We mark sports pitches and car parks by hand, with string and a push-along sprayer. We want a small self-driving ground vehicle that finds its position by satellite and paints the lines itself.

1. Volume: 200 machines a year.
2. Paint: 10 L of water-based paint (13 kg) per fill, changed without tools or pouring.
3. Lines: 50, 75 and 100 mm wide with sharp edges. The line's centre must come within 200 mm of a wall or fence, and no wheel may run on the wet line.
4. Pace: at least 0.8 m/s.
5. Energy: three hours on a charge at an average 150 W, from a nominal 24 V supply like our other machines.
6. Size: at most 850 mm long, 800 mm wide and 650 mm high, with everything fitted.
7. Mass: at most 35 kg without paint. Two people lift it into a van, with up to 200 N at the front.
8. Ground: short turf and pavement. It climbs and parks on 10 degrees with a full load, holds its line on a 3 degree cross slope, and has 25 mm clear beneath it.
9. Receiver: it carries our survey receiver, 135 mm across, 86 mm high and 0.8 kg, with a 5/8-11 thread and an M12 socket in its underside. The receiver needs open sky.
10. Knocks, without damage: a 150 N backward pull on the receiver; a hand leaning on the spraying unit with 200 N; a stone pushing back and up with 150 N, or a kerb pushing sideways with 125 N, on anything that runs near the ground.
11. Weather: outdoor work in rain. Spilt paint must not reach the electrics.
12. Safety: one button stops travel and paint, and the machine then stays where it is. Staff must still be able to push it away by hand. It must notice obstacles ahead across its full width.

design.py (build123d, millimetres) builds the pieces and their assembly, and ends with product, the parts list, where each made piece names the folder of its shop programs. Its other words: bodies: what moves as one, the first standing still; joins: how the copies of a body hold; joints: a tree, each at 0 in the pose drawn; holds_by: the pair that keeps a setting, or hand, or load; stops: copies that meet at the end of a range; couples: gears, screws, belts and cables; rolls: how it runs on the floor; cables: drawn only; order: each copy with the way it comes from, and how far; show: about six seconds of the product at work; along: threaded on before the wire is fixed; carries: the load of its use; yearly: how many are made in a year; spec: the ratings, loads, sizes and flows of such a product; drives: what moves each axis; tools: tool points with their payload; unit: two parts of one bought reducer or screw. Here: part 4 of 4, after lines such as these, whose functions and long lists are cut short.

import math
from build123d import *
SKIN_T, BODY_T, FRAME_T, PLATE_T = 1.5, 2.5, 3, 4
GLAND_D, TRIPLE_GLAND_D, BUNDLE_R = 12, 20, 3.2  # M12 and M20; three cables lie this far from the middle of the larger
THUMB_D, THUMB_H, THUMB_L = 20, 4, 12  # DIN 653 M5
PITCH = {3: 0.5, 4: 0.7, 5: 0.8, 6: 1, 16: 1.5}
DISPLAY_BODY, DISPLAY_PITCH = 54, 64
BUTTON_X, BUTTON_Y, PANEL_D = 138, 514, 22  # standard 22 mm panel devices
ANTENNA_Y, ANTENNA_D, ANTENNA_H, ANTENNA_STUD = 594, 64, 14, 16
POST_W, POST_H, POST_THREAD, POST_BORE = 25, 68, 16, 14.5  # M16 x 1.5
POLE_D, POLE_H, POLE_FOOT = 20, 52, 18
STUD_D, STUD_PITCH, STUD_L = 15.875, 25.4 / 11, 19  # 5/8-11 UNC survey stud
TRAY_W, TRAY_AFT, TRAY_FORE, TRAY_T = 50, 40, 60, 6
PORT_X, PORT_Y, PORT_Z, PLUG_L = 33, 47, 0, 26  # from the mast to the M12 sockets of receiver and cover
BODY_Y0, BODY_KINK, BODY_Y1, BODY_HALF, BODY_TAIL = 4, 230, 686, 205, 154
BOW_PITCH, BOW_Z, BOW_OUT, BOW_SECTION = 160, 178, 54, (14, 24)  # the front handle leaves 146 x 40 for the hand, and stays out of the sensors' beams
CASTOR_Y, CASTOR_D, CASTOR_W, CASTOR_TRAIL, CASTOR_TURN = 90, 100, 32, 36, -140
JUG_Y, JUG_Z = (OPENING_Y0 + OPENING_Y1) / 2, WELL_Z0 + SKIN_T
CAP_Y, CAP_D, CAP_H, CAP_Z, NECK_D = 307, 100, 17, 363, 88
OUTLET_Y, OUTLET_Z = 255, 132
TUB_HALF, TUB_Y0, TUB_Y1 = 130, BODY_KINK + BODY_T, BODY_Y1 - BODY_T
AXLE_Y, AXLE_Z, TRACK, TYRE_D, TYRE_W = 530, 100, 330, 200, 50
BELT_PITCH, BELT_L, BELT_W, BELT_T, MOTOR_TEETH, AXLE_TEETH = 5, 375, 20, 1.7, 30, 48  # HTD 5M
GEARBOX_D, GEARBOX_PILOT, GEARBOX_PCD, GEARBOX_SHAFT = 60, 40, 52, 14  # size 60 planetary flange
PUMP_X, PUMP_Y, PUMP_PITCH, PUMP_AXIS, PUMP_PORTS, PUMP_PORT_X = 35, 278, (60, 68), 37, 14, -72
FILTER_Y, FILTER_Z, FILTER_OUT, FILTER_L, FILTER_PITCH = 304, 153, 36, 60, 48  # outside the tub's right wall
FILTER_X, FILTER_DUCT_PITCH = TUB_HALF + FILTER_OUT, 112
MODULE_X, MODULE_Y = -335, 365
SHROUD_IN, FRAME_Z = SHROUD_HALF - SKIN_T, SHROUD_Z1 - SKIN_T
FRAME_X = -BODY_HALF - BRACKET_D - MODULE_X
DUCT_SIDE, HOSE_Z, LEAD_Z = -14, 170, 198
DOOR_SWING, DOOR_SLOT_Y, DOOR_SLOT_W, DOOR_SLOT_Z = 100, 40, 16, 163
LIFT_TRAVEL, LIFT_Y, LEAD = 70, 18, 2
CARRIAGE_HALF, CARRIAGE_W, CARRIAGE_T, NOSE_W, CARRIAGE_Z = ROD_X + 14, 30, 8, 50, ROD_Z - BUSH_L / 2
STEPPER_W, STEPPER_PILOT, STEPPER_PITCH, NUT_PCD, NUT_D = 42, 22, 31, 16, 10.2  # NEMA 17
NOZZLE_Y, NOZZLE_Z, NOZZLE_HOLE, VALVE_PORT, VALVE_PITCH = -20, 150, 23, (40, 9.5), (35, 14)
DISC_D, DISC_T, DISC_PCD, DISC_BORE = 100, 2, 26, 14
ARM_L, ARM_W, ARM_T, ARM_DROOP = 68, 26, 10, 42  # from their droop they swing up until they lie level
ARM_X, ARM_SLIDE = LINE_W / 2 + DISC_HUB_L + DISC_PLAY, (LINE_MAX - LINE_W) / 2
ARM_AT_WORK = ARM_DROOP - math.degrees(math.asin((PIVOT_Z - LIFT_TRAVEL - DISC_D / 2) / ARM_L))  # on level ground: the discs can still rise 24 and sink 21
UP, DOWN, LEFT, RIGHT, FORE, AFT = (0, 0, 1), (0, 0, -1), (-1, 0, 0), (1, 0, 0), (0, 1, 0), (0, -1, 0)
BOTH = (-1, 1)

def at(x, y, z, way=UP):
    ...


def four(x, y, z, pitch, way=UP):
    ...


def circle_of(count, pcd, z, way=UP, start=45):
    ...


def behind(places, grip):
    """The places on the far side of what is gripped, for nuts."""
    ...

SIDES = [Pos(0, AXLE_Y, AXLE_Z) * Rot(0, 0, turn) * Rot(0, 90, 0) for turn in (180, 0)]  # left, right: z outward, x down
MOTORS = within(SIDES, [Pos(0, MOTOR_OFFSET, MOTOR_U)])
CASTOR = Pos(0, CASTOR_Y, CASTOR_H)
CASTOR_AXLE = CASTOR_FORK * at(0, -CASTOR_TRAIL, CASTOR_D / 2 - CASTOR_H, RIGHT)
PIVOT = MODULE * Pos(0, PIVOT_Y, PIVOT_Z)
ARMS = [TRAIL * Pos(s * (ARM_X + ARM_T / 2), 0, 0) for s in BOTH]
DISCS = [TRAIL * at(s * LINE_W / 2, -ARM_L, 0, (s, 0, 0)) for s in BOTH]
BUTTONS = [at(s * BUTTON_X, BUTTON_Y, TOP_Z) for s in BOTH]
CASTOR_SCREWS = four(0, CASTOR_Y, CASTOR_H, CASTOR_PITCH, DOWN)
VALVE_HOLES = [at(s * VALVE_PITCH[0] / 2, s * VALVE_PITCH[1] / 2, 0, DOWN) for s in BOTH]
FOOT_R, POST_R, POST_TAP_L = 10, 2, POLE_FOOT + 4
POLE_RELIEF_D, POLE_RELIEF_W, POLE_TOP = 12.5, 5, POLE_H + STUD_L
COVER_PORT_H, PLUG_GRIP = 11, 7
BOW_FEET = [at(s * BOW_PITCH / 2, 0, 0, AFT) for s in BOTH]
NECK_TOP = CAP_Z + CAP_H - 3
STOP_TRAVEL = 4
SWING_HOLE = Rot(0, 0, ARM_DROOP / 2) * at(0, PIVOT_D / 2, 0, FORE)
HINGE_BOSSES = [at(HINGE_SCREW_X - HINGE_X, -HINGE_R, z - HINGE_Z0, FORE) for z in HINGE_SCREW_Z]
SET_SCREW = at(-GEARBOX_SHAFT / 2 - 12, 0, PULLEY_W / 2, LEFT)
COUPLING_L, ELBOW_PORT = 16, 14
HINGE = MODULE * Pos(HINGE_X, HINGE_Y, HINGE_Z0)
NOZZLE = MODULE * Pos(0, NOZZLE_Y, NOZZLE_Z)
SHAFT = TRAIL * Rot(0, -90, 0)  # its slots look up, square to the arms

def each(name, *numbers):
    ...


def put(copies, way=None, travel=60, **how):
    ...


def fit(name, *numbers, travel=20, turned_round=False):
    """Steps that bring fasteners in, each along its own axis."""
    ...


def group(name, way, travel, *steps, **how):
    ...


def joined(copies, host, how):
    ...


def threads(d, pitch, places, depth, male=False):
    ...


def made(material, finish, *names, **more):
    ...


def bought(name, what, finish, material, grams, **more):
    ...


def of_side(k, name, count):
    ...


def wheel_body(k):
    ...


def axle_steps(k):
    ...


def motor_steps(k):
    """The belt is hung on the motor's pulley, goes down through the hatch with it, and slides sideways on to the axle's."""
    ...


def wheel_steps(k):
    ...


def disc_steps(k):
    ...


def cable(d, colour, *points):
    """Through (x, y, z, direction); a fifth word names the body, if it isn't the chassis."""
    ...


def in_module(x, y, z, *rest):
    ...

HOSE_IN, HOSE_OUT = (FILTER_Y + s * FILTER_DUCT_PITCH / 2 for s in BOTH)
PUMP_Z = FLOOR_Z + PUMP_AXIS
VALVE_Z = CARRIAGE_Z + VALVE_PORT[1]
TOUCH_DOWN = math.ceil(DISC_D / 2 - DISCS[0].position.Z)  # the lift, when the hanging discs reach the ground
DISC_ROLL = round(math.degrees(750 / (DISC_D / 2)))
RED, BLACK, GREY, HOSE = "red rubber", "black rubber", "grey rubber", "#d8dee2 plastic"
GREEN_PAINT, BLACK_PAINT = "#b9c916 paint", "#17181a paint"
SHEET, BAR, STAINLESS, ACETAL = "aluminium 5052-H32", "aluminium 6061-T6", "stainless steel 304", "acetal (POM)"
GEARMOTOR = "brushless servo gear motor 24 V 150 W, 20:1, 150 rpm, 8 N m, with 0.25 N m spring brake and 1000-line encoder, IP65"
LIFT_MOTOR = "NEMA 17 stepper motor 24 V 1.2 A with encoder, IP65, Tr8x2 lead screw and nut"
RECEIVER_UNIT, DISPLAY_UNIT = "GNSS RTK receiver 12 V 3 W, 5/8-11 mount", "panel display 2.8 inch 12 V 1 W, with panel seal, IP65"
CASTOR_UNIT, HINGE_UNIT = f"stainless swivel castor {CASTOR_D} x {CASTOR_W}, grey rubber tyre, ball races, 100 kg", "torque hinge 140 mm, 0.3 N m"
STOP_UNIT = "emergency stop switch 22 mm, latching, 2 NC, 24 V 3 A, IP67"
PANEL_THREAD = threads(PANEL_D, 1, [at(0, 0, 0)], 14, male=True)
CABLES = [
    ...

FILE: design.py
    cable(8, HOSE, (FILTER_X, FILTER_Y + FILTER_L / 2, FILTER_Z, FORE), (FILTER_X - 26, HOSE_OUT, FILTER_Z, LEFT), (85, HOSE_OUT, FILTER_Z, LEFT),
          (-20, 350, 110, (-1, 0, -0.3)), (PUMP_PORT_X, 350, 100, LEFT), (PUMP_PORT_X - 30, 321, 94, AFT), (PUMP_PORT_X, PUMP_Y + PUMP_PORTS, PUMP_Z, RIGHT)),
    cable(8, HOSE, (PUMP_PORT_X, PUMP_Y - PUMP_PORTS, PUMP_Z, LEFT), (-TUB_HALF, PUMP_Y - PUMP_PORTS, PUMP_Z, LEFT), (-168, 306, 127, (-0.1, 1, 0.95)),
          (BODY_T - BODY_HALF, MODULE_Y + DUCT_SIDE, HOSE_Z, LEFT), in_module(FRAME_X - 5, DUCT_SIDE, HOSE_Z, LEFT),
          in_module(VALVE_PORT[0], NOZZLE_Y, VALVE_Z, LEFT, "carriage")),
]

product = {
    "name": "GNSS line-marking robot",
    "yearly": 200,
    "pieces": {
        **made(SHEET, GREEN_PAINT, "Cover", "Left cover wall", "Right cover wall", "Mast bridge", "Well", "Well key", "Well collar", "Shroud",
               "Shroud wall", "Cowl", "Lift cap", "Sensor hood", "Door"),
        **made(SHEET, BLACK_PAINT, "Deck", "Tail pan", "Left plate", "Right plate", "Front wall", "Grip pocket", "Castor beam", "Drive tub", "Bulkhead",
               "Ledge", "Bay wall", "Wheel cover", "Filter hatch", "Module frame", "Bracket cap"),
        **made(SHEET, "aluminium", "Shelf", "Battery strap", "Rim ring"),
        **made(STAINLESS, "stainless steel", "Vent screen", "Shield disc", "End washer", "Runner"),
        **made("mild steel S235", "zinc steel", "Motor bracket"),
        **made(BAR, BLACK_PAINT, "Mast base", threads=threads(POST_THREAD, PITCH[16], [at(0, 0, POST_H)], POST_TAP_L)),
        **made(BAR, BLACK_PAINT, "Mast pole", threads=threads(POST_THREAD, PITCH[16], [at(0, 0, -POLE_RELIEF_W)], POLE_FOOT - POLE_RELIEF_W, male=True)
               + threads(STUD_D, STUD_PITCH, [at(0, 0, POLE_TOP)], STUD_L - POLE_RELIEF_W, male=True)),
        **made(BAR, BLACK_PAINT, "Receiver tray", "Bracket post"),
        **made(BAR, "aluminium", "Cover lug", "Carriage", "Hanger", "Disc arm", "Bearing housing", "Wheel hub", "Outer spacer"),
        **made("stainless steel 303", "stainless steel", "Axle", "Inner spacer", "Pulley spacer", "Guide rod", "Pivot shaft"),
        **made("stainless steel 17-4PH", "stainless steel", "Disc pin"),  # aged, for 700 MPa
        **made(ACETAL, "white plastic", "Guide bush", "Disc hub"),
        **made("rubber EPDM", BLACK, "Mast gasket"),
        **made("FR4", "green plastic", "Control board"),
        **bought("Rim seal", "soft hollow EPDM sponge profile 8 x 8, closes at 30 N a metre, self-adhesive, 2.1 m", BLACK, "foam", 20),
        **bought("Well seal", "soft hollow EPDM sponge profile 8 x 8, closes at 30 N a metre, self-adhesive, 1.2 m", BLACK, "foam", 11),
        **bought("Battery pad", "closed-cell EPDM sponge strip 20 x 6, self-adhesive, 110 long", BLACK, "foam", 2),
        **bought("Receiver", RECEIVER_UNIT, "#9aa4a6 paint", "aluminium", 560, threads=threads(STUD_D, STUD_PITCH, [at(0, 0, 0, DOWN)], STUD_L - TRAY_T + 3)
                 + threads(GLAND_D, 1, [at(PORT_X, PORT_Y, PORT_Z, DOWN)], PLUG_GRIP + 1, male=True)),
        **bought("Receiver bumper", RECEIVER_UNIT, "#12459c plastic", "TPU", 50),
        **bought("Radome", RECEIVER_UNIT, "#eef3f8 plastic", "ASA", 150),
        **bought("Aerial cap", RECEIVER_UNIT, "black plastic", "ASA", 2),
        **bought("Cover socket", "M12 panel socket 5-pole with seal and flying lead, 12 V 2 A, IP67", BLACK_PAINT, "brass", 14,
                 threads=threads(GLAND_D, 1, [at(0, 0, COVER_PORT_H)], PLUG_GRIP + 1, male=True) + threads(GLAND_D, 1.5, [at(0, 0, 0)], 12, male=True)),
        **bought("Socket nut", "lock nut M12 x 1.5", "zinc steel", "brass", 2, threads=threads(GLAND_D, 1.5, [at(0, 0, 4)], 4)),
        **bought("Lead plug", "M12 cable plug 5-pole, keyed, 12 V 2 A, IP67", "black plastic", "PA6", 10, threads=threads(GLAND_D, 1, [at(0, 0, 0)], PLUG_GRIP)),
        **bought("Front handle", f"bow handle, two M6 at {BOW_PITCH}", BLACK_PAINT, "aluminium", 180, threads=threads(6, 1, BOW_FEET, 14)),
        **bought("Door knob", "knurled nut DIN 466 M3", "stainless steel", STAINLESS, 3, threads=threads(3, 0.5, [at(0, 0, 7.5)], 7.5)),
        **bought("Display", DISPLAY_UNIT, "black plastic", "PC", 70, threads=threads(3, 0.5, four(0, 0, 0, (DISPLAY_PITCH, DISPLAY_PITCH)), 8, male=True)),
        **bought("Display glass", DISPLAY_UNIT, "#46556e plastic", "PC", 6),
        **bought("Antenna", "puck antenna, 4G and 2.4 GHz, M16 stud with seal, IP67", "black plastic", "ASA", 70,
                 threads=threads(ANTENNA_STUD, 1.5, [at(0, 0, 0)], 14, male=True)),
        **bought("Power button", "push button switch 22 mm, 24 V 2 A, IP67", "#2a2d2c paint", "aluminium", 25, threads=PANEL_THREAD),
        **bought("Brake release", "spring-return push button switch 22 mm, 24 V 2 A, IP67", "yellow paint", "aluminium", 25, threads=PANEL_THREAD),
        **bought("Stop switch", STOP_UNIT, "black plastic", "PA6", 30, threads=PANEL_THREAD),
        **bought("Stop knob", STOP_UNIT, "#7d1016 plastic", "PA6", 8),
        **bought("Jug", "jerrycan 10 L with dry-break spigot", "#e4edf2 plastic", "HDPE", 520,
                 threads=threads(NECK_D, 4, [at(0, CAP_Y - JUG_Y, NECK_TOP - JUG_Z)], NECK_TOP - CAP_Z, male=True)),
        **bought("Jug cap", "screw cap for 88 mm neck", "#2a62c4 plastic", "PP", 42, threads=threads(NECK_D, 4, [at(0, 0, 0, DOWN)], NECK_TOP - CAP_Z)),
        **bought("Jug vent", "push-in vent plug 12 mm", "#dbe8fa plastic", "PP", 3),
        **bought("Paint coupling", "dry-break panel coupling, 8 mm push-in", "white plastic", ACETAL, 16, threads=PANEL_THREAD),
        **bought("Coupling mount", "diaphragm grommet 22 x 48 x 1.5", BLACK, "rubber EPDM", 8),
        **bought("Hose elbow", "push-in stem elbow 8 mm", "white plastic", ACETAL, 6),
        **bought("Filter", "inline strainer 50 mesh, 8 mm push-in ports", "black plastic", "PP", 80),
        **bought("Pump", "diaphragm pump 24 V 60 W, 3 L/min, 4 bar, with bypass, IP65", "#26282b plastic", "PP", 620),
        **bought("Castor plate", CASTOR_UNIT, "stainless steel", STAINLESS, 230),
        **bought("Castor fork", CASTOR_UNIT, "stainless steel", STAINLESS, 290),
        **bought("Castor wheel", CASTOR_UNIT, "#6c6e72 plastic", "PP", 210),
        **bought("Gearmotor", GEARMOTOR, "#33363a paint", "steel", 1750, threads=threads(5, 0.8, circle_of(4, GEARBOX_PCD, 0), 10)),
        **bought("Gearmotor shaft", GEARMOTOR, "steel", "steel", 90),
        **bought("Motor pulley", "timing pulley HTD 5M 30 teeth, flanged, bore 14 keyed", "aluminium", "aluminium", 95,
                 threads=threads(5, 0.8, [SET_SCREW], 12)),
        **bought("Axle pulley", "timing pulley HTD 5M 48 teeth, no flanges, bore 15 keyed", "aluminium", "aluminium", 265),
        **bought("Belt", f"timing belt HTD {BELT_L}-{BELT_PITCH}M-{BELT_W}", BLACK, "rubber CR", 28),
        **bought("Tyre", "solid polyurethane tyre 200 x 50", "#85878a rubber", "TPU", 560),
        **bought("Circlip", "internal circlip DIN 472 35 x 1.5", "blackened steel", "spring steel", 3, flexible=True),
        **bought("Bush clip", "external circlip DIN 471 18 x 1.2, stainless", "stainless steel", "stainless spring steel 301", 1, flexible=True),
        **bought("Pivot clip", "external circlip DIN 471 12 x 1, stainless", "stainless steel", "stainless spring steel 301", 0.5, flexible=True),
        **bought("Pivot bush", "flanged polymer plain bearing 12 x 14 x 12", "#3a3c3e plastic", ACETAL, 1),
        **bought("Swing pin", "spring pin ISO 8752 4 x 26, stainless", "stainless steel", "stainless spring steel 301", 1.6),
        **bought("Thumb screw", "knurled screw DIN 653 M5 x 12, stainless", "stainless steel", STAINLESS, 12,
                 threads=threads(5, 0.8, [at(0, 0, 0)], THUMB_L, male=True)),
        **bought("Lug washer", "heavy washer DIN 7349 M4, stainless", "stainless steel", STAINLESS, 1.2),
        **bought("Sealing washer", "bonded sealing washer M5, stainless and EPDM", "stainless steel", STAINLESS, 0.5),
        **bought("Shaft seal", "radial shaft seal 20 x 30 x 5", BLACK, "rubber NBR", 4),
        **bought("Lock washer", "wedge lock washer DIN 25201 M6", "zinc steel", "steel", 1),
        **bought("Long key", "parallel key DIN 6885 A 5 x 5 x 18", "steel", "steel C45", 3),
        **bought("Short key", "parallel key DIN 6885 A 5 x 5 x 14", "steel", "steel C45", 3),
        **bought("Motor driver", "dual brushless motor driver 24 V, 2 x 15 A, CAN, safe torque off, chopper, brake outputs with release input, potted, IP67",
                 "#b4331f paint", "aluminium", 340),
        **bought("Brake resistor", "brake resistor 3.3 ohm 50 W, aluminium housed", "#c9a23a paint", "aluminium", 35),
        **bought("Battery", "lithium-ion battery pack 25.2 V 30 Ah, 7S6P of 21700 cells, with 40 A protection board (BMS), thermistor, fused charge port with blocking diode "
                 "and fused 2 A auxiliary port", "#24508f plastic", "ABS", 4000),
        **bought("Computer", "navigation computer 12 V 6 W with inertial unit, radio and 4G correction modem", "#54585e paint", "aluminium", 190),
        **bought("Contactor", "DC contactor 50 A, coil 24 V 3 W", "black plastic", "PA6-GF30 V0", 150),
        **bought("Fuse holder", "fuse holder with blade fuse 30 A 32 V", "black plastic", "PA6-GF30 V0", 45),
        **bought("Isolator", "battery isolator switch 50 A 32 V, 22 mm, IP67", "#b01c1c plastic", "PA6-GF30 V0", 50, threads=PANEL_THREAD),
        **bought("Charge socket", "charge socket 3-pole, female, keyed, 29.4 V 10 A, IP67", "black plastic", "PA6-GF30 V0", 22, threads=PANEL_THREAD),
        **bought("Charge cap", "sealing cap for the charge socket", BLACK, "rubber EPDM", 4),
        **bought("Tie saddle", "cable tie saddle with M5 brass insert", "black plastic", "PA6", 2, threads=threads(5, 0.8, [at(0, 0, 0, DOWN)], 8.5)),
        **bought("Ultrasonic sensor", "ultrasonic distance sensor 12 V 0.3 W, 60 degree beam, IP67", "black plastic", "PBT-GF30", 22, threads=PANEL_THREAD),
        **bought("Hinge leaf", HINGE_UNIT, GREEN_PAINT, STAINLESS, 52, threads=threads(3, 0.5, behind(HINGE_BOSSES, 0), 4.5)),
        **bought("Hinge flap", HINGE_UNIT, GREEN_PAINT, STAINLESS, 34),
        **bought("Lift motor", LIFT_MOTOR, "#2c2e31 paint", "steel", 260, threads=threads(3, 0.5, four(0, 0, 0, (STEPPER_PITCH, STEPPER_PITCH), DOWN), 6)),
        **bought("Lead screw", LIFT_MOTOR, "stainless steel", STAINLESS, 100),
        **bought("Lead nut", LIFT_MOTOR, "brass", "brass", 12),
        **bought("Spray valve", "solenoid valve 24 V 8 W with quarter-turn nozzle outlet, normally closed, 6 bar, 8 mm push-in, IP65", "#2c2e31 plastic",
                 "PA6-GF30", 150, threads=threads(4, 0.7, VALVE_HOLES, 9)),
        **bought("Nozzle cap", "quarter-turn nozzle cap", "yellow plastic", "PP", 6),
        **bought("Nozzle tip", "flat-fan spray tip 40 degrees 0.45 L/min", "stainless steel", STAINLESS, 6),
        **bought("Nozzle gasket", "nozzle seat gasket 15 x 5 x 2.5", BLACK, "rubber EPDM", 0.5),
        **bought("Sensor grommet", "grommet 12 x 16 x 1.5", BLACK, "rubber EPDM", 1),
        **bought("Shelf grommet", "oblong grommet 84 x 22 x 2.5", BLACK, "rubber EPDM", 4),
        **bought("Drain valve", "snap-in duckbill drain 10 x 3", BLACK, "rubber EPDM", 1),
        **bought("Thin grommet", "grommet 12 x 16 x 2.5", BLACK, "rubber EPDM", 1),
        **bought("Hose grommet", "grommet 12 x 16 x 3", BLACK, "rubber EPDM", 1),
        **bought("Thick grommet", "grommet 12 x 16 x 4", BLACK, "rubber EPDM", 1),
        **bought("Pump gland", "cable gland M12 x 1.5, IP68", "black plastic", "PA6", 4, threads=threads(GLAND_D, 1.5, [at(0, 0, 0)], 8, male=True)),
        **bought("Deck gland", "cable gland M20 x 1.5 with slit insert for 3 cables of 4 mm, IP68", "black plastic", "PA6", 10,
                 threads=threads(TRIPLE_GLAND_D, 1.5, [at(0, 0, 0)], 8, male=True)),
        **bought("Pump gland nut", "gland lock nut M12 x 1.5", "zinc steel", "brass", 2, threads=threads(GLAND_D, 1.5, [at(0, 0, 4)], 4)),
        **bought("Deck gland nut", "gland lock nut M20 x 1.5", "zinc steel", "brass", 5, threads=threads(TRIPLE_GLAND_D, 1.5, [at(0, 0, 4)], 4)),
        **bought("Panel nut", "panel nut M22 x 1", "zinc steel", "brass", 6, threads=threads(PANEL_D, 1, [at(0, 0, 4)], 4)),
        "Outer ring": {"bought": "BEARING 6202"},
        "Inner ring": {"bought": "BEARING 6202"},
        "Standoff": {"bought": "STANDOFF M3x10"},
        "Well spacer": {"bought": "STANDOFF M5x8"},
        "Washer": {"bought": "ISO7089 M6", "finish": "stainless steel"},
        "Door stop": {"bought": "STANDOFF M3x6", "finish": GREEN_PAINT},
        "Screen stud": {"bought": "STUD M3x8", "finish": BLACK_PAINT},
        "Door stud": {"bought": "STUD M3x8", "finish": GREEN_PAINT},
        "Rod stud": {"bought": "STUD M6x12"},
        "Bridge nut": {"bought": "CLINCH M5"},
        "Lug nut": {"bought": "CLINCH M4"},
        "Wheel cover nut": {"bought": "CLINCH M4"},
        "Floor nut": {"bought": "CLINCH M4"},
        "Ledge nut": {"bought": "CLINCH M5"},
        "Deck nut": {"bought": "CLINCH M4"},
        "Hatch nut": {"bought": "CLINCH M5"},
        "Shelf nut": {"bought": "CLINCH M4"},
        "Computer nut": {"bought": "CLINCH M3"},
        "Castor nut": {"bought": "CLINCH M6"},
        "Foot nut": {"bought": "CLINCH M6"},
        "Module nut": {"bought": "CLINCH M6"},
        "Frame nut": {"bought": "CLINCH M3"},
        "Shroud nut": {"bought": "CLINCH M3"},
        "Runner nut": {"bought": "CLINCH M5"},
        "Screen nut": {"bought": "ISO10511 M3"},
        "Door nut": {"bought": "ISO10511 M3"},
        "Display nut": {"bought": "ISO10511 M3"},
        "Pin nut": {"bought": "ISO7040 M6"},
        "Antenna nut": {"bought": "ISO4035 M16x1.5"},
        "Cover screw": {"bought": "ISO7380 M4x12", "finish": "stainless steel"},
        "Well screw": {"bought": "ISO7380 M5x10", "finish": "stainless steel"},
        "Wheel cover screw": {"bought": "ISO7380 M4x8", "finish": "stainless steel"},
        "Castor screw": {"bought": "ISO7380 M6x12", "finish": "stainless steel"},
        "Housing screw": {"bought": "ISO7380 M6x12", "finish": "stainless steel"},
        "Foot screw": {"bought": "ISO7380 M6x14", "finish": "stainless steel"},
        "Gearbox screw": {"bought": "ISO7380 M5x12", "finish": "stainless steel"},
        "End screw": {"bought": "ISO7380 M6x16", "finish": "stainless steel"},
        "Rim screw": {"bought": "ISO7380 M4x10", "finish": "stainless steel"},
        "Driver screw": {"bought": "ISO7380 M4x8", "finish": "stainless steel"},
        "Pump screw": {"bought": "ISO7380 M4x12", "finish": "stainless steel"},
        "Filter screw": {"bought": "ISO7380 M4x10", "finish": "stainless steel"},
        "Shelf screw": {"bought": "ISO7380 M5x8", "finish": "stainless steel"},
        "Strap screw": {"bought": "ISO7380 M4x8", "finish": "stainless steel"},
        "Switchgear screw": {"bought": "ISO7380 M4x8", "finish": "stainless steel"},
        "Board screw": {"bought": "ISO7380 M3x6", "finish": "stainless steel"},
        "Module bolt": {"bought": "ISO7380 M6x35", "finish": "stainless steel"},
        "Bracket screw": {"bought": "ISO7380 M5x10", "finish": "stainless steel"},
        "Shroud screw": {"bought": "ISO7380 M3x8", "finish": "stainless steel"},
        "Cowl screw": {"bought": "ISO7380 M3x10", "finish": "stainless steel"},
        "Hood screw": {"bought": "ISO7380 M3x6", "finish": "stainless steel"},
        "Hinge screw": {"bought": "ISO7380 M3x6", "finish": "stainless steel"},
        "Runner screw": {"bought": "ISO7380 M5x16", "finish": "stainless steel"},
        "Stepper screw": {"bought": "ISO7380 M3x8", "finish": "stainless steel"},
        "Lead nut screw": {"bought": "ISO7380 M3x10", "finish": "stainless steel"},
        "Valve screw": {"bought": "ISO7380 M4x16", "finish": "stainless steel"},
        "Handle screw": {"bought": "ISO7380 M6x16", "finish": "stainless steel"},
        "Hanger screw": {"bought": "ISO4762 M5x20", "finish": "stainless steel"},
        "Disc screw": {"bought": "ISO7380 M3x8", "finish": "stainless steel"},
        "Stop screw": {"bought": "ISO7380 M6x12", "finish": "stainless steel"},
        "Lug screw": {"bought": "ISO4762 M4x30", "finish": "stainless steel"},
        "Mast screw": {"bought": "ISO4762 M5x16", "finish": "stainless steel"},
        "Set screw": {"bought": "ISO4026 M5x12"},
    },
    "bodies": {
        "chassis": ["Drive tub-1"],
        "left wheel": wheel_body(1),
        "right wheel": wheel_body(2),
        "left motor": ["Gearmotor shaft-1", "Motor pulley-1", "Long key-3", "Set screw-1"],
        "right motor": ["Gearmotor shaft-2", "Motor pulley-2", "Long key-4", "Set screw-2"],
        "castor": ["Castor fork-1"],
        "castor wheel": ["Castor wheel-1"],
        "carriage": ["Carriage-1", "Guide bush-1", "Guide bush-2", "Bush clip-1", "Bush clip-2", "Lead nut-1", "Hanger-1", "Spray valve-1", "Nozzle cap-1",
                     "Nozzle tip-1", "Nozzle gasket-1", *each("Lead nut screw"), *each("Hanger screw"), *each("Valve screw"), *each("Pivot bush")],
        "pivot shaft": ["Pivot shaft-1", "Swing pin-1", *each("Pivot clip")],
        **{f"{side} arm": [f"{name}-{k}" for name in ("Disc arm", "Disc pin", "Pin nut", "Thumb screw")] for k, side in ((1, "outer"), (2, "inner"))},
        "lift screw": ["Lead screw-1"],
        "outer disc": ["Shield disc-1", "Disc hub-1", *of_side(1, "Disc screw", 3)],
        "inner disc": ["Shield disc-2", "Disc hub-2", *of_side(2, "Disc screw", 3)],
        "stop knob": ["Stop knob-1"],
        "door": ["Door-1", "Door knob-1", "Hinge flap-1", *each("Door stud"), *each("Door nut")],
    },
    "joins": [
        # TIG welds, continuous round the electrics' bay and the well
        *joined(["Bulkhead-1", "Ledge-1", "Ledge-2", "Front wall-1", "Bay wall-1", "Bay wall-2", "Tail pan-1"], "Drive tub-1", "weld"),
        ["Ledge-1", "Bulkhead-1", "weld"],
        *joined(["Left plate-1", "Right plate-1", "Grip pocket-1", "Castor beam-1"], "Tail pan-1", "weld"),
        *joined(["Left plate-1", "Right plate-1", "Ledge-2"], "Front wall-1", "weld"),
        ["Bay wall-1", "Left plate-1", "weld"],
        ["Bay wall-2", "Right plate-1", "weld"],
        *joined(["Drive tub-1", "Bulkhead-1", "Bay wall-1", "Bay wall-2", "Tail pan-1", "Left plate-1", "Right plate-1", "Front wall-1"], "Deck-1", "weld"),
        *joined(["Well collar-1", "Well key-1"], "Well-1", "weld"),
        *joined(["Left cover wall-1", "Right cover wall-1", "Mast bridge-1"], "Cover-1", "weld"),
        ["Left cover wall-1", "Right cover wall-1", "weld"],
        ["Shroud wall-1", "Shroud-1", "weld"],
        # Self-clinching parts hold by the sheet that flows into their groove, not by interference; the groove isn't drawn
        *joined(each("Bridge nut"), "Mast bridge-1", "press"),
        *joined(each("Lug nut") + each("Deck nut") + each("Well spacer"), "Deck-1", "press"),
        *joined(each("Floor nut"), "Drive tub-1", "press"),
        *joined(each("Hatch nut"), "Right plate-1", "press"),
        *joined(each("Shelf nut") + each("Computer nut") + each("Standoff"), "Shelf-1", "press"),
        *joined(each("Castor nut"), "Castor beam-1", "press"),
        *joined(each("Module nut") + each("Screen stud"), "Left plate-1", "press"),
        *joined(each("Frame nut") + each("Runner nut") + each("Rod stud"), "Module frame-1", "press"),
        *joined(each("Shroud nut", 1, 2), "Shroud-1", "press"),
        *joined([*each("Shroud nut", 3, 4, 5, 6), "Door stop-1"], "Shroud wall-1", "press"),
        *joined(each("Door stud"), "Door-1", "press"),
        *(join for k in (1, 2) for join in (
            *joined(of_side(k, "Ledge nut", 2), f"Ledge-{k}", "press"),
            *joined(of_side(k, "Wheel cover nut", 4), f"Wheel cover-{k}", "press"),
            *joined(of_side(k, "Foot nut", 4), f"Motor bracket-{k}", "press"),
            *joined([*of_side(k, "Outer ring", 2), f"Shaft seal-{k}"], f"Bearing housing-{k}", "press"),
            *joined(of_side(k, "Inner ring", 2), f"Axle-{k}", "press"),
            [f"Circlip-{k}", f"Bearing housing-{k}", "snap"],
            [f"Guide bush-{k}", "Carriage-1", "press"],
            [f"Bush clip-{k}", f"Guide bush-{k}", "snap"],
            [f"Pivot bush-{k}", "Hanger-1", "press"],
            [f"Pivot clip-{k}", "Pivot shaft-1", "snap"],
            [f"Battery pad-{k}", "Battery strap-1", "glue"])),
        *joined(["Rim seal-1", "Well seal-1"], "Deck-1", "glue"),
        ["Well seal-2", "Well-1", "glue"],
        ["Display glass-1", "Display-1", "glue"],
        ["Hose elbow-1", "Paint coupling-1", "press"],  # the coupling's collet grips the stem, and lets go when it is pushed in
        ["Swing pin-1", "Pivot shaft-1", "press"],
        ["Shelf grommet-1", "Shelf-1", "snap"],
        *joined(each("Thin grommet"), "Left plate-1", "snap"),
        *joined(each("Thick grommet"), "Module frame-1", "snap"),
        *joined([*each("Hose grommet"), "Drain valve-1"], "Drive tub-1", "snap"),
        ["Sensor grommet-1", "Shroud wall-1", "snap"],
        ["Coupling mount-1", "Well-1", "snap"],
        ["Charge cap-1", "Charge socket-1", "snap"],
        ["Jug vent-1", "Jug cap-1", "snap"],
        ["Jug-1", "Well-1", "rests"],
    ],
    "joints": [
        *({"name": f"{side} {what}", "type": "hinge", "on": "chassis", "moves": f"{side} {what}", "at": tuple((frame * Pos(0, 0, u)).position), "axis": LEFT}
          for what, frames, u in (("wheel", SIDES, TRACK / 2), ("motor", MOTORS, 0)) for side, frame in zip(("left", "right"), frames)),
        {"name": "castor swivel", "type": "hinge", "on": "chassis", "moves": "castor", "at": tuple(CASTOR.position), "axis": UP},
        {"name": "castor wheel", "type": "hinge", "on": "castor", "moves": "castor wheel", "at": tuple(CASTOR_AXLE.position),
         "axis": tuple(-Plane(CASTOR_AXLE).z_dir)},
        {"name": "lift", "type": "slide", "on": "chassis", "moves": "carriage", "at": in_module(0, LIFT_Y, CARRIAGE_Z), "axis": UP, "range": [-LIFT_TRAVEL, 0]},
        {"name": "lift screw", "type": "hinge", "on": "chassis", "moves": "lift screw", "at": in_module(0, LIFT_Y, FRAME_Z), "axis": UP},
        # The discs trim the fan to the line's width. They roll on the ground under their own weight, and hang on their stop when the lift is up;
        # then the nozzle's cap stands above them, and a hand reaches it through the door. The robot lifts them before it reverses or turns on the spot.
        {"name": "disc float", "type": "hinge", "on": "carriage", "moves": "pivot shaft", "at": tuple(PIVOT.position), "axis": LEFT, "range": [0, ARM_DROOP],
         "holds_by": "load"},
        *({"name": f"{side} width", "type": "slide", "on": "pivot shaft", "moves": f"{side} arm", "at": tuple(ARMS[k].position), "axis": (BOTH[k], 0, 0),
           "range": [0, ARM_SLIDE], "holds_by": [f"Thumb screw-{k + 1}", "Pivot shaft-1"]} for k, side in enumerate(("outer", "inner"))),
        *({"name": f"{side} disc", "type": "hinge", "on": f"{side} arm", "moves": f"{side} disc", "at": tuple(place.position), "axis": LEFT}
          for side, place in zip(("outer", "inner"), DISCS)),
        {"name": "door", "type": "hinge", "on": "chassis", "moves": "door", "at": tuple(HINGE.position), "axis": UP, "range": [0, DOOR_SWING],
         "holds_by": ["Hinge leaf-1", "Hinge flap-1"]},
        {"name": "stop button", "type": "slide", "on": "chassis", "moves": "stop knob", "at": tuple(BUTTONS[1].position), "axis": UP,
         "range": [-STOP_TRAVEL, 0],
         "holds_by": ["Stop switch-1", "Stop knob-1"]},
    ],
    "stops": [
        {"joint": "lift", "at": 0, "between": ["Guide bush-1", "Module frame-1"]},
        {"joint": "lift", "at": -LIFT_TRAVEL, "between": ["Guide bush-1", "End washer-5"]},
        *({"joint": "disc float", "at": end, "between": ["Swing pin-1", "Hanger-1"]} for end in (0, ARM_DROOP)),
        *({"joint": f"{side} width", "at": end, "between": [f"Thumb screw-{k}", "Pivot shaft-1"]} for k, side in ((1, "outer"), (2, "inner"))
          for end in (0, ARM_SLIDE)),
        {"joint": "door", "at": 0, "between": ["Door-1", "Module frame-1"]},
        {"joint": "door", "at": DOOR_SWING, "between": ["Door-1", "Shroud-1"]},
    ],
    "couples": [
        *({"follows": f"{side} motor", "drive": f"{side} wheel", "between": [f"Motor pulley-{k}", f"Axle pulley-{k}"], "belt": f"Belt-{k}"}
          for k, side in ((1, "left"), (2, "right"))),
        {"follows": "lift screw", "drive": "lift", "ratio": -360 / LEAD, "between": ["Lead screw-1", "Lead nut-1"], "unit": True},
    ],
    "drives": [
        # 8 N m and 150 rpm at the gearbox, through the 30:48 belt
        *({"joint": f"{side} wheel", "by": [f"Gearmotor-{k}", f"Gearmotor shaft-{k}"], "rated": 12, "peak": 24, "speed": 560, "brake": True}
          for k, side in ((1, "left"), (2, "right"))),
        # 0.15 N m at 600 rpm on a 2 mm lead, 30% efficient, give 140 N; the screw locks itself, and the encoder finds the upper stop
        {"joint": "lift", "by": ["Lift motor-1", "Lead screw-1"], "rated": 100, "peak": 140, "speed": 20},
    ],
    "tools": [{"on": "Nozzle tip-1", "at": tuple(NOZZLE.position), "payload_kg": 0}],  # the nozzle carries nothing: the payload is the paint
    "rolls": {"along": FORE, "wheels": [["left wheel", "Tyre-1"], ["right wheel", "Tyre-2"], ["castor wheel", "Castor wheel-1"]]},
    "carries": [{"on": ["Jug-1"], "newtons": 130}],  # 10 L of paint
    "cables": CABLES,
    "order": [
        # Screws in metal get thread locker, and the housings' flanges and motors' feet a film of sealant. Neither is drawn
        # The chassis is welded and coated as one
        put("Drive tub-1"), *fit("Floor nut"),
        put("Bulkhead-1", UP, 200), put("Front wall-1", FORE, 40),
        *group("aft ledge", UP, 100, put("Ledge-1"), *fit("Ledge nut", 1, 2)), *group("fore ledge", UP, 100, put("Ledge-2"), *fit("Ledge nut", 3, 4)),
        put("Bay wall-1", LEFT, 20), put("Bay wall-2", RIGHT, 20),
        *group("tail", AFT, 40, put("Tail pan-1"), *group("beam", DOWN, 120, put("Castor beam-1"), *fit("Castor nut")), put("Grip pocket-1", UP, 100)),
        *group("left side", LEFT, 40, put("Left plate-1"), *fit("Module nut"), *fit("Screen stud", turned_round=True)),
        *group("right side", RIGHT, 40, put("Right plate-1"), *fit("Hatch nut")),
        *group("deck", UP, 40, put("Deck-1"), *fit("Lug nut"), *fit("Deck nut"), *fit("Well spacer", turned_round=True)),
        # Drives, pump and electrics go in, and come out again, through the hatches and arches
        *fit("Hose grommet"), put("Drain valve-1", DOWN, 20), *fit("Thin grommet"), put("Vent screen-1", RIGHT, 20), *fit("Screen nut"),
        put("Pump gland-1", AFT, 20), *fit("Pump gland nut", travel=40), put("Deck gland-1", DOWN, 20), *fit("Deck gland nut"),
        put(["Rim seal-1", "Well seal-1"], UP, 20), put(each("Cover lug", 1, 2, 3, 4), UP, 30), *fit("Lug washer"), *fit("Lug screw", travel=35),
        put(["Ultrasonic sensor-2", "Ultrasonic sensor-3", "Brake release-1"], FORE), *fit("Panel nut", 7, 8, 9, travel=36),
        put("Front handle-1", FORE, 20), *fit("Washer", 13, 14), put(each("Handle screw"), path=[(0, -30, 0), (0, 0, 100)]),
        *axle_steps(1), *axle_steps(2), *motor_steps(1), *motor_steps(2),
        put(["Motor driver-1", "Brake resistor-1"], UP, 30), *fit("Driver screw"),
        put("Pump-1", UP, 220), *fit("Pump screw"), put("Filter-1", RIGHT, 90), *fit("Filter screw"),
        put("Filter hatch-1", RIGHT, 20), *fit("Thumb screw", 3, 4),
        put(["Isolator-1", "Charge socket-1"], FORE), *fit("Panel nut", 5, 6, travel=36), put("Charge cap-1", FORE, 20),
        *group("shelf", UP, 110, put("Shelf-1"), *fit("Shelf nut"), *fit("Computer nut"), *fit("Standoff", turned_round=True), put("Shelf grommet-1", UP, 20),
               put(["Computer-1", "Control board-1", "Contactor-1", "Fuse holder-1"], UP, 30), *fit("Board screw"), *fit("Switchgear screw")),
        *fit("Shelf screw"),
        put("Battery-1", UP, 110), *group("strap", UP, 180, put("Battery strap-1"), put(each("Battery pad", 1, 2), DOWN, 170)), *fit("Strap screw"),
        put(["Castor plate-1", "Castor fork-1", "Castor wheel-1"], DOWN, 120),
        *(put(copy, path=[(0, 0, -14), (5 * place.position.X, 0, 0)]) for copy, place in zip(each("Castor screw"), CASTOR_SCREWS)),
        *group("bracket", LEFT, 40, put("Bracket cap-1"), put(["Bracket post-1", "Bracket post-2", "Tie saddle-1"], DOWN, 20), *fit("Bracket screw")),
        *group("module frame", LEFT, 40, put("Module frame-1"), *fit("Frame nut", travel=10), *fit("Runner nut", travel=10), *fit("Rod stud", turned_round=True), *fit("Thick grommet"),
               put(["Lift motor-1", "Lead screw-1"], UP, 130), *fit("Stepper screw"), put(["Guide rod-1", "Guide rod-2"], DOWN, 20)),
        *fit("Washer", 9, 10, 11, 12), *fit("Module bolt", travel=40),
        *group("carriage", DOWN, 130, put("Carriage-1"), put(["Guide bush-1", "Guide bush-2", "Lead nut-1"], UP, 30), put(each("Bush clip", 1, 2), DOWN, 20),
               *fit("Lead nut screw"),
               put("Spray valve-1", UP, 60), *fit("Valve screw"),
               *group("nozzle", DOWN, 20, put("Nozzle cap-1"), put("Nozzle tip-1", UP, 25), put("Nozzle gasket-1", UP, 20),
                      turn={"at": tuple(NOZZLE.position), "axis": UP, "angle": 90}),
               *group("hanger", DOWN, 30, put("Hanger-1"), *fit("Pivot bush"), put("Pivot shaft-1", LEFT, 100), *fit("Pivot clip", travel=55),
                      put("Swing pin-1", tuple(Plane(SHAFT * SWING_HOLE).z_dir), 30)),
               *fit("Hanger screw", travel=25), *disc_steps(1), *disc_steps(2)),
        *fit("End washer", 5, 6), *fit("Stop screw"),
        *group("shroud", UP, 220, put("Shroud-1"), put("Shroud wall-1", FORE, 20), *fit("Shroud nut", travel=10), put("Door stop-1", FORE, 10)),
        put("Sensor grommet-1", FORE, 10), *fit("Shroud screw"),
        *group("door", LEFT, 50, put("Door-1"), *fit("Door stud", turned_round=True), put(["Hinge leaf-1", "Hinge flap-1"], RIGHT, 20),
               *fit("Door nut", travel=10), put("Door knob-1", LEFT, 10)),
        *fit("Hinge screw"),
        *group("hood", FORE, 30, put("Sensor hood-1"), put("Ultrasonic sensor-1", FORE, 40), *fit("Panel nut", 3, travel=30)),
        put("Cowl-1", AFT, 40), put("Lift cap-1", UP, 80), *fit("Hood screw"), *fit("Cowl screw"),
        put("Runner-1", UP, 220), *fit("Runner screw"),
        *wheel_steps(1), *wheel_steps(2),
        *group("well", UP, 260, put("Well-1"), put("Well key-1", path=[(0, -2, 0), (0, 0, 200)]), put("Well collar-1", DOWN, 100), put("Well seal-2", UP, 20),
               put("Coupling mount-1", UP, 60), put("Paint coupling-1", UP, 60), *fit("Panel nut", 4), put("Hose elbow-1", DOWN, 20)),
        *fit("Well screw"),
        *group("cover", UP, 150, put("Cover-1"), put("Left cover wall-1", DOWN, 20), put("Right cover wall-1", DOWN, 100),
               *group("bridge", DOWN, 130, put("Mast bridge-1"), *fit("Bridge nut")),
               put(["Display-1", "Display glass-1"], UP, 30), *fit("Display nut"), put("Antenna-1", UP, 30), *fit("Antenna nut"),
               put("Power button-1", UP, 50), put(["Stop switch-1", "Stop knob-1"], UP, 50), *fit("Panel nut", 1, 2, travel=45),
               put("Mast gasket-1", UP, 20), put("Mast base-1", UP, 20), *fit("Sealing washer"), *fit("Mast screw"),
               put("Cover socket-1", UP, 20), *fit("Socket nut"),
               put("Mast pole-1", UP, 30), put("Receiver tray-1", UP, 30),
               put(["Receiver-1", "Receiver bumper-1", "Radome-1", "Aerial cap-1"], UP, 30), put("Lead plug-1", UP, 10), put("Lead plug-2", DOWN, 10)),
        *fit("Cover screw"),
        put("Jug-1", UP, 220), *group("jug cap", UP, 30, put("Jug cap-1"), put("Jug vent-1", UP, 20)),
    ],
    "show": [
        {"move": {"castor swivel": -CASTOR_TURN, "lift": TOUCH_DOWN, "roll": 250}, "seconds": 2.5},
        {"move": {"lift": 0.5 - LIFT_TRAVEL, "disc float": ARM_AT_WORK}, "seconds": 1},
        {"move": {"roll": 1000, "outer disc": DISC_ROLL, "inner disc": DISC_ROLL}, "seconds": 1.5, "steady": True},
        {"move": {"lift": TOUCH_DOWN, "disc float": 0}, "seconds": 1},
        {"move": {"lift": TOUCH_DOWN + 20, "door": DOOR_SWING, "outer width": ARM_SLIDE, "inner width": ARM_SLIDE}, "seconds": 1},
    ],
    "spec": {
        "grams": 29000,
        "volts": 24, "watts": 150, "run_hours": 3,
        "flows": [{"of": "water-based paint", "bar": 0, "in": (0, CAP_Y, CAP_Z + CAP_H + 6), "out": (2 - ELBOW_PORT, OUTLET_Y, OUTLET_Z),
                   "bore": 2.5},
                  {"of": "water-based paint", "bar": 4, "in": in_module(VALVE_PORT[0] - 2, NOZZLE_Y, VALVE_Z), "out": in_module(0, NOZZLE_Y, NOZZLE_Z + 1.5),
                   "bore": 0.8}],
        # A pull on the mast, a hand leaning on the module, a stone under a disc, a kerb beside one, and the front handle when two carry it
        "loads": [{"on": "Receiver-1", "newtons": 150, "way": AFT}, {"on": "Shroud-1", "newtons": 200, "way": DOWN},
                  {"on": "Shield disc-1", "newtons": 150, "way": (0, -0.53, 0.85)},
                  {"on": "Shield disc-2", "newtons": 125, "way": LEFT, "at": tuple(DISCS[1].position + Vector(DOWN) * (DISC_D / 2 - 1))},
                  {"on": "Front handle-1", "newtons": 200, "way": UP}],
    },
}
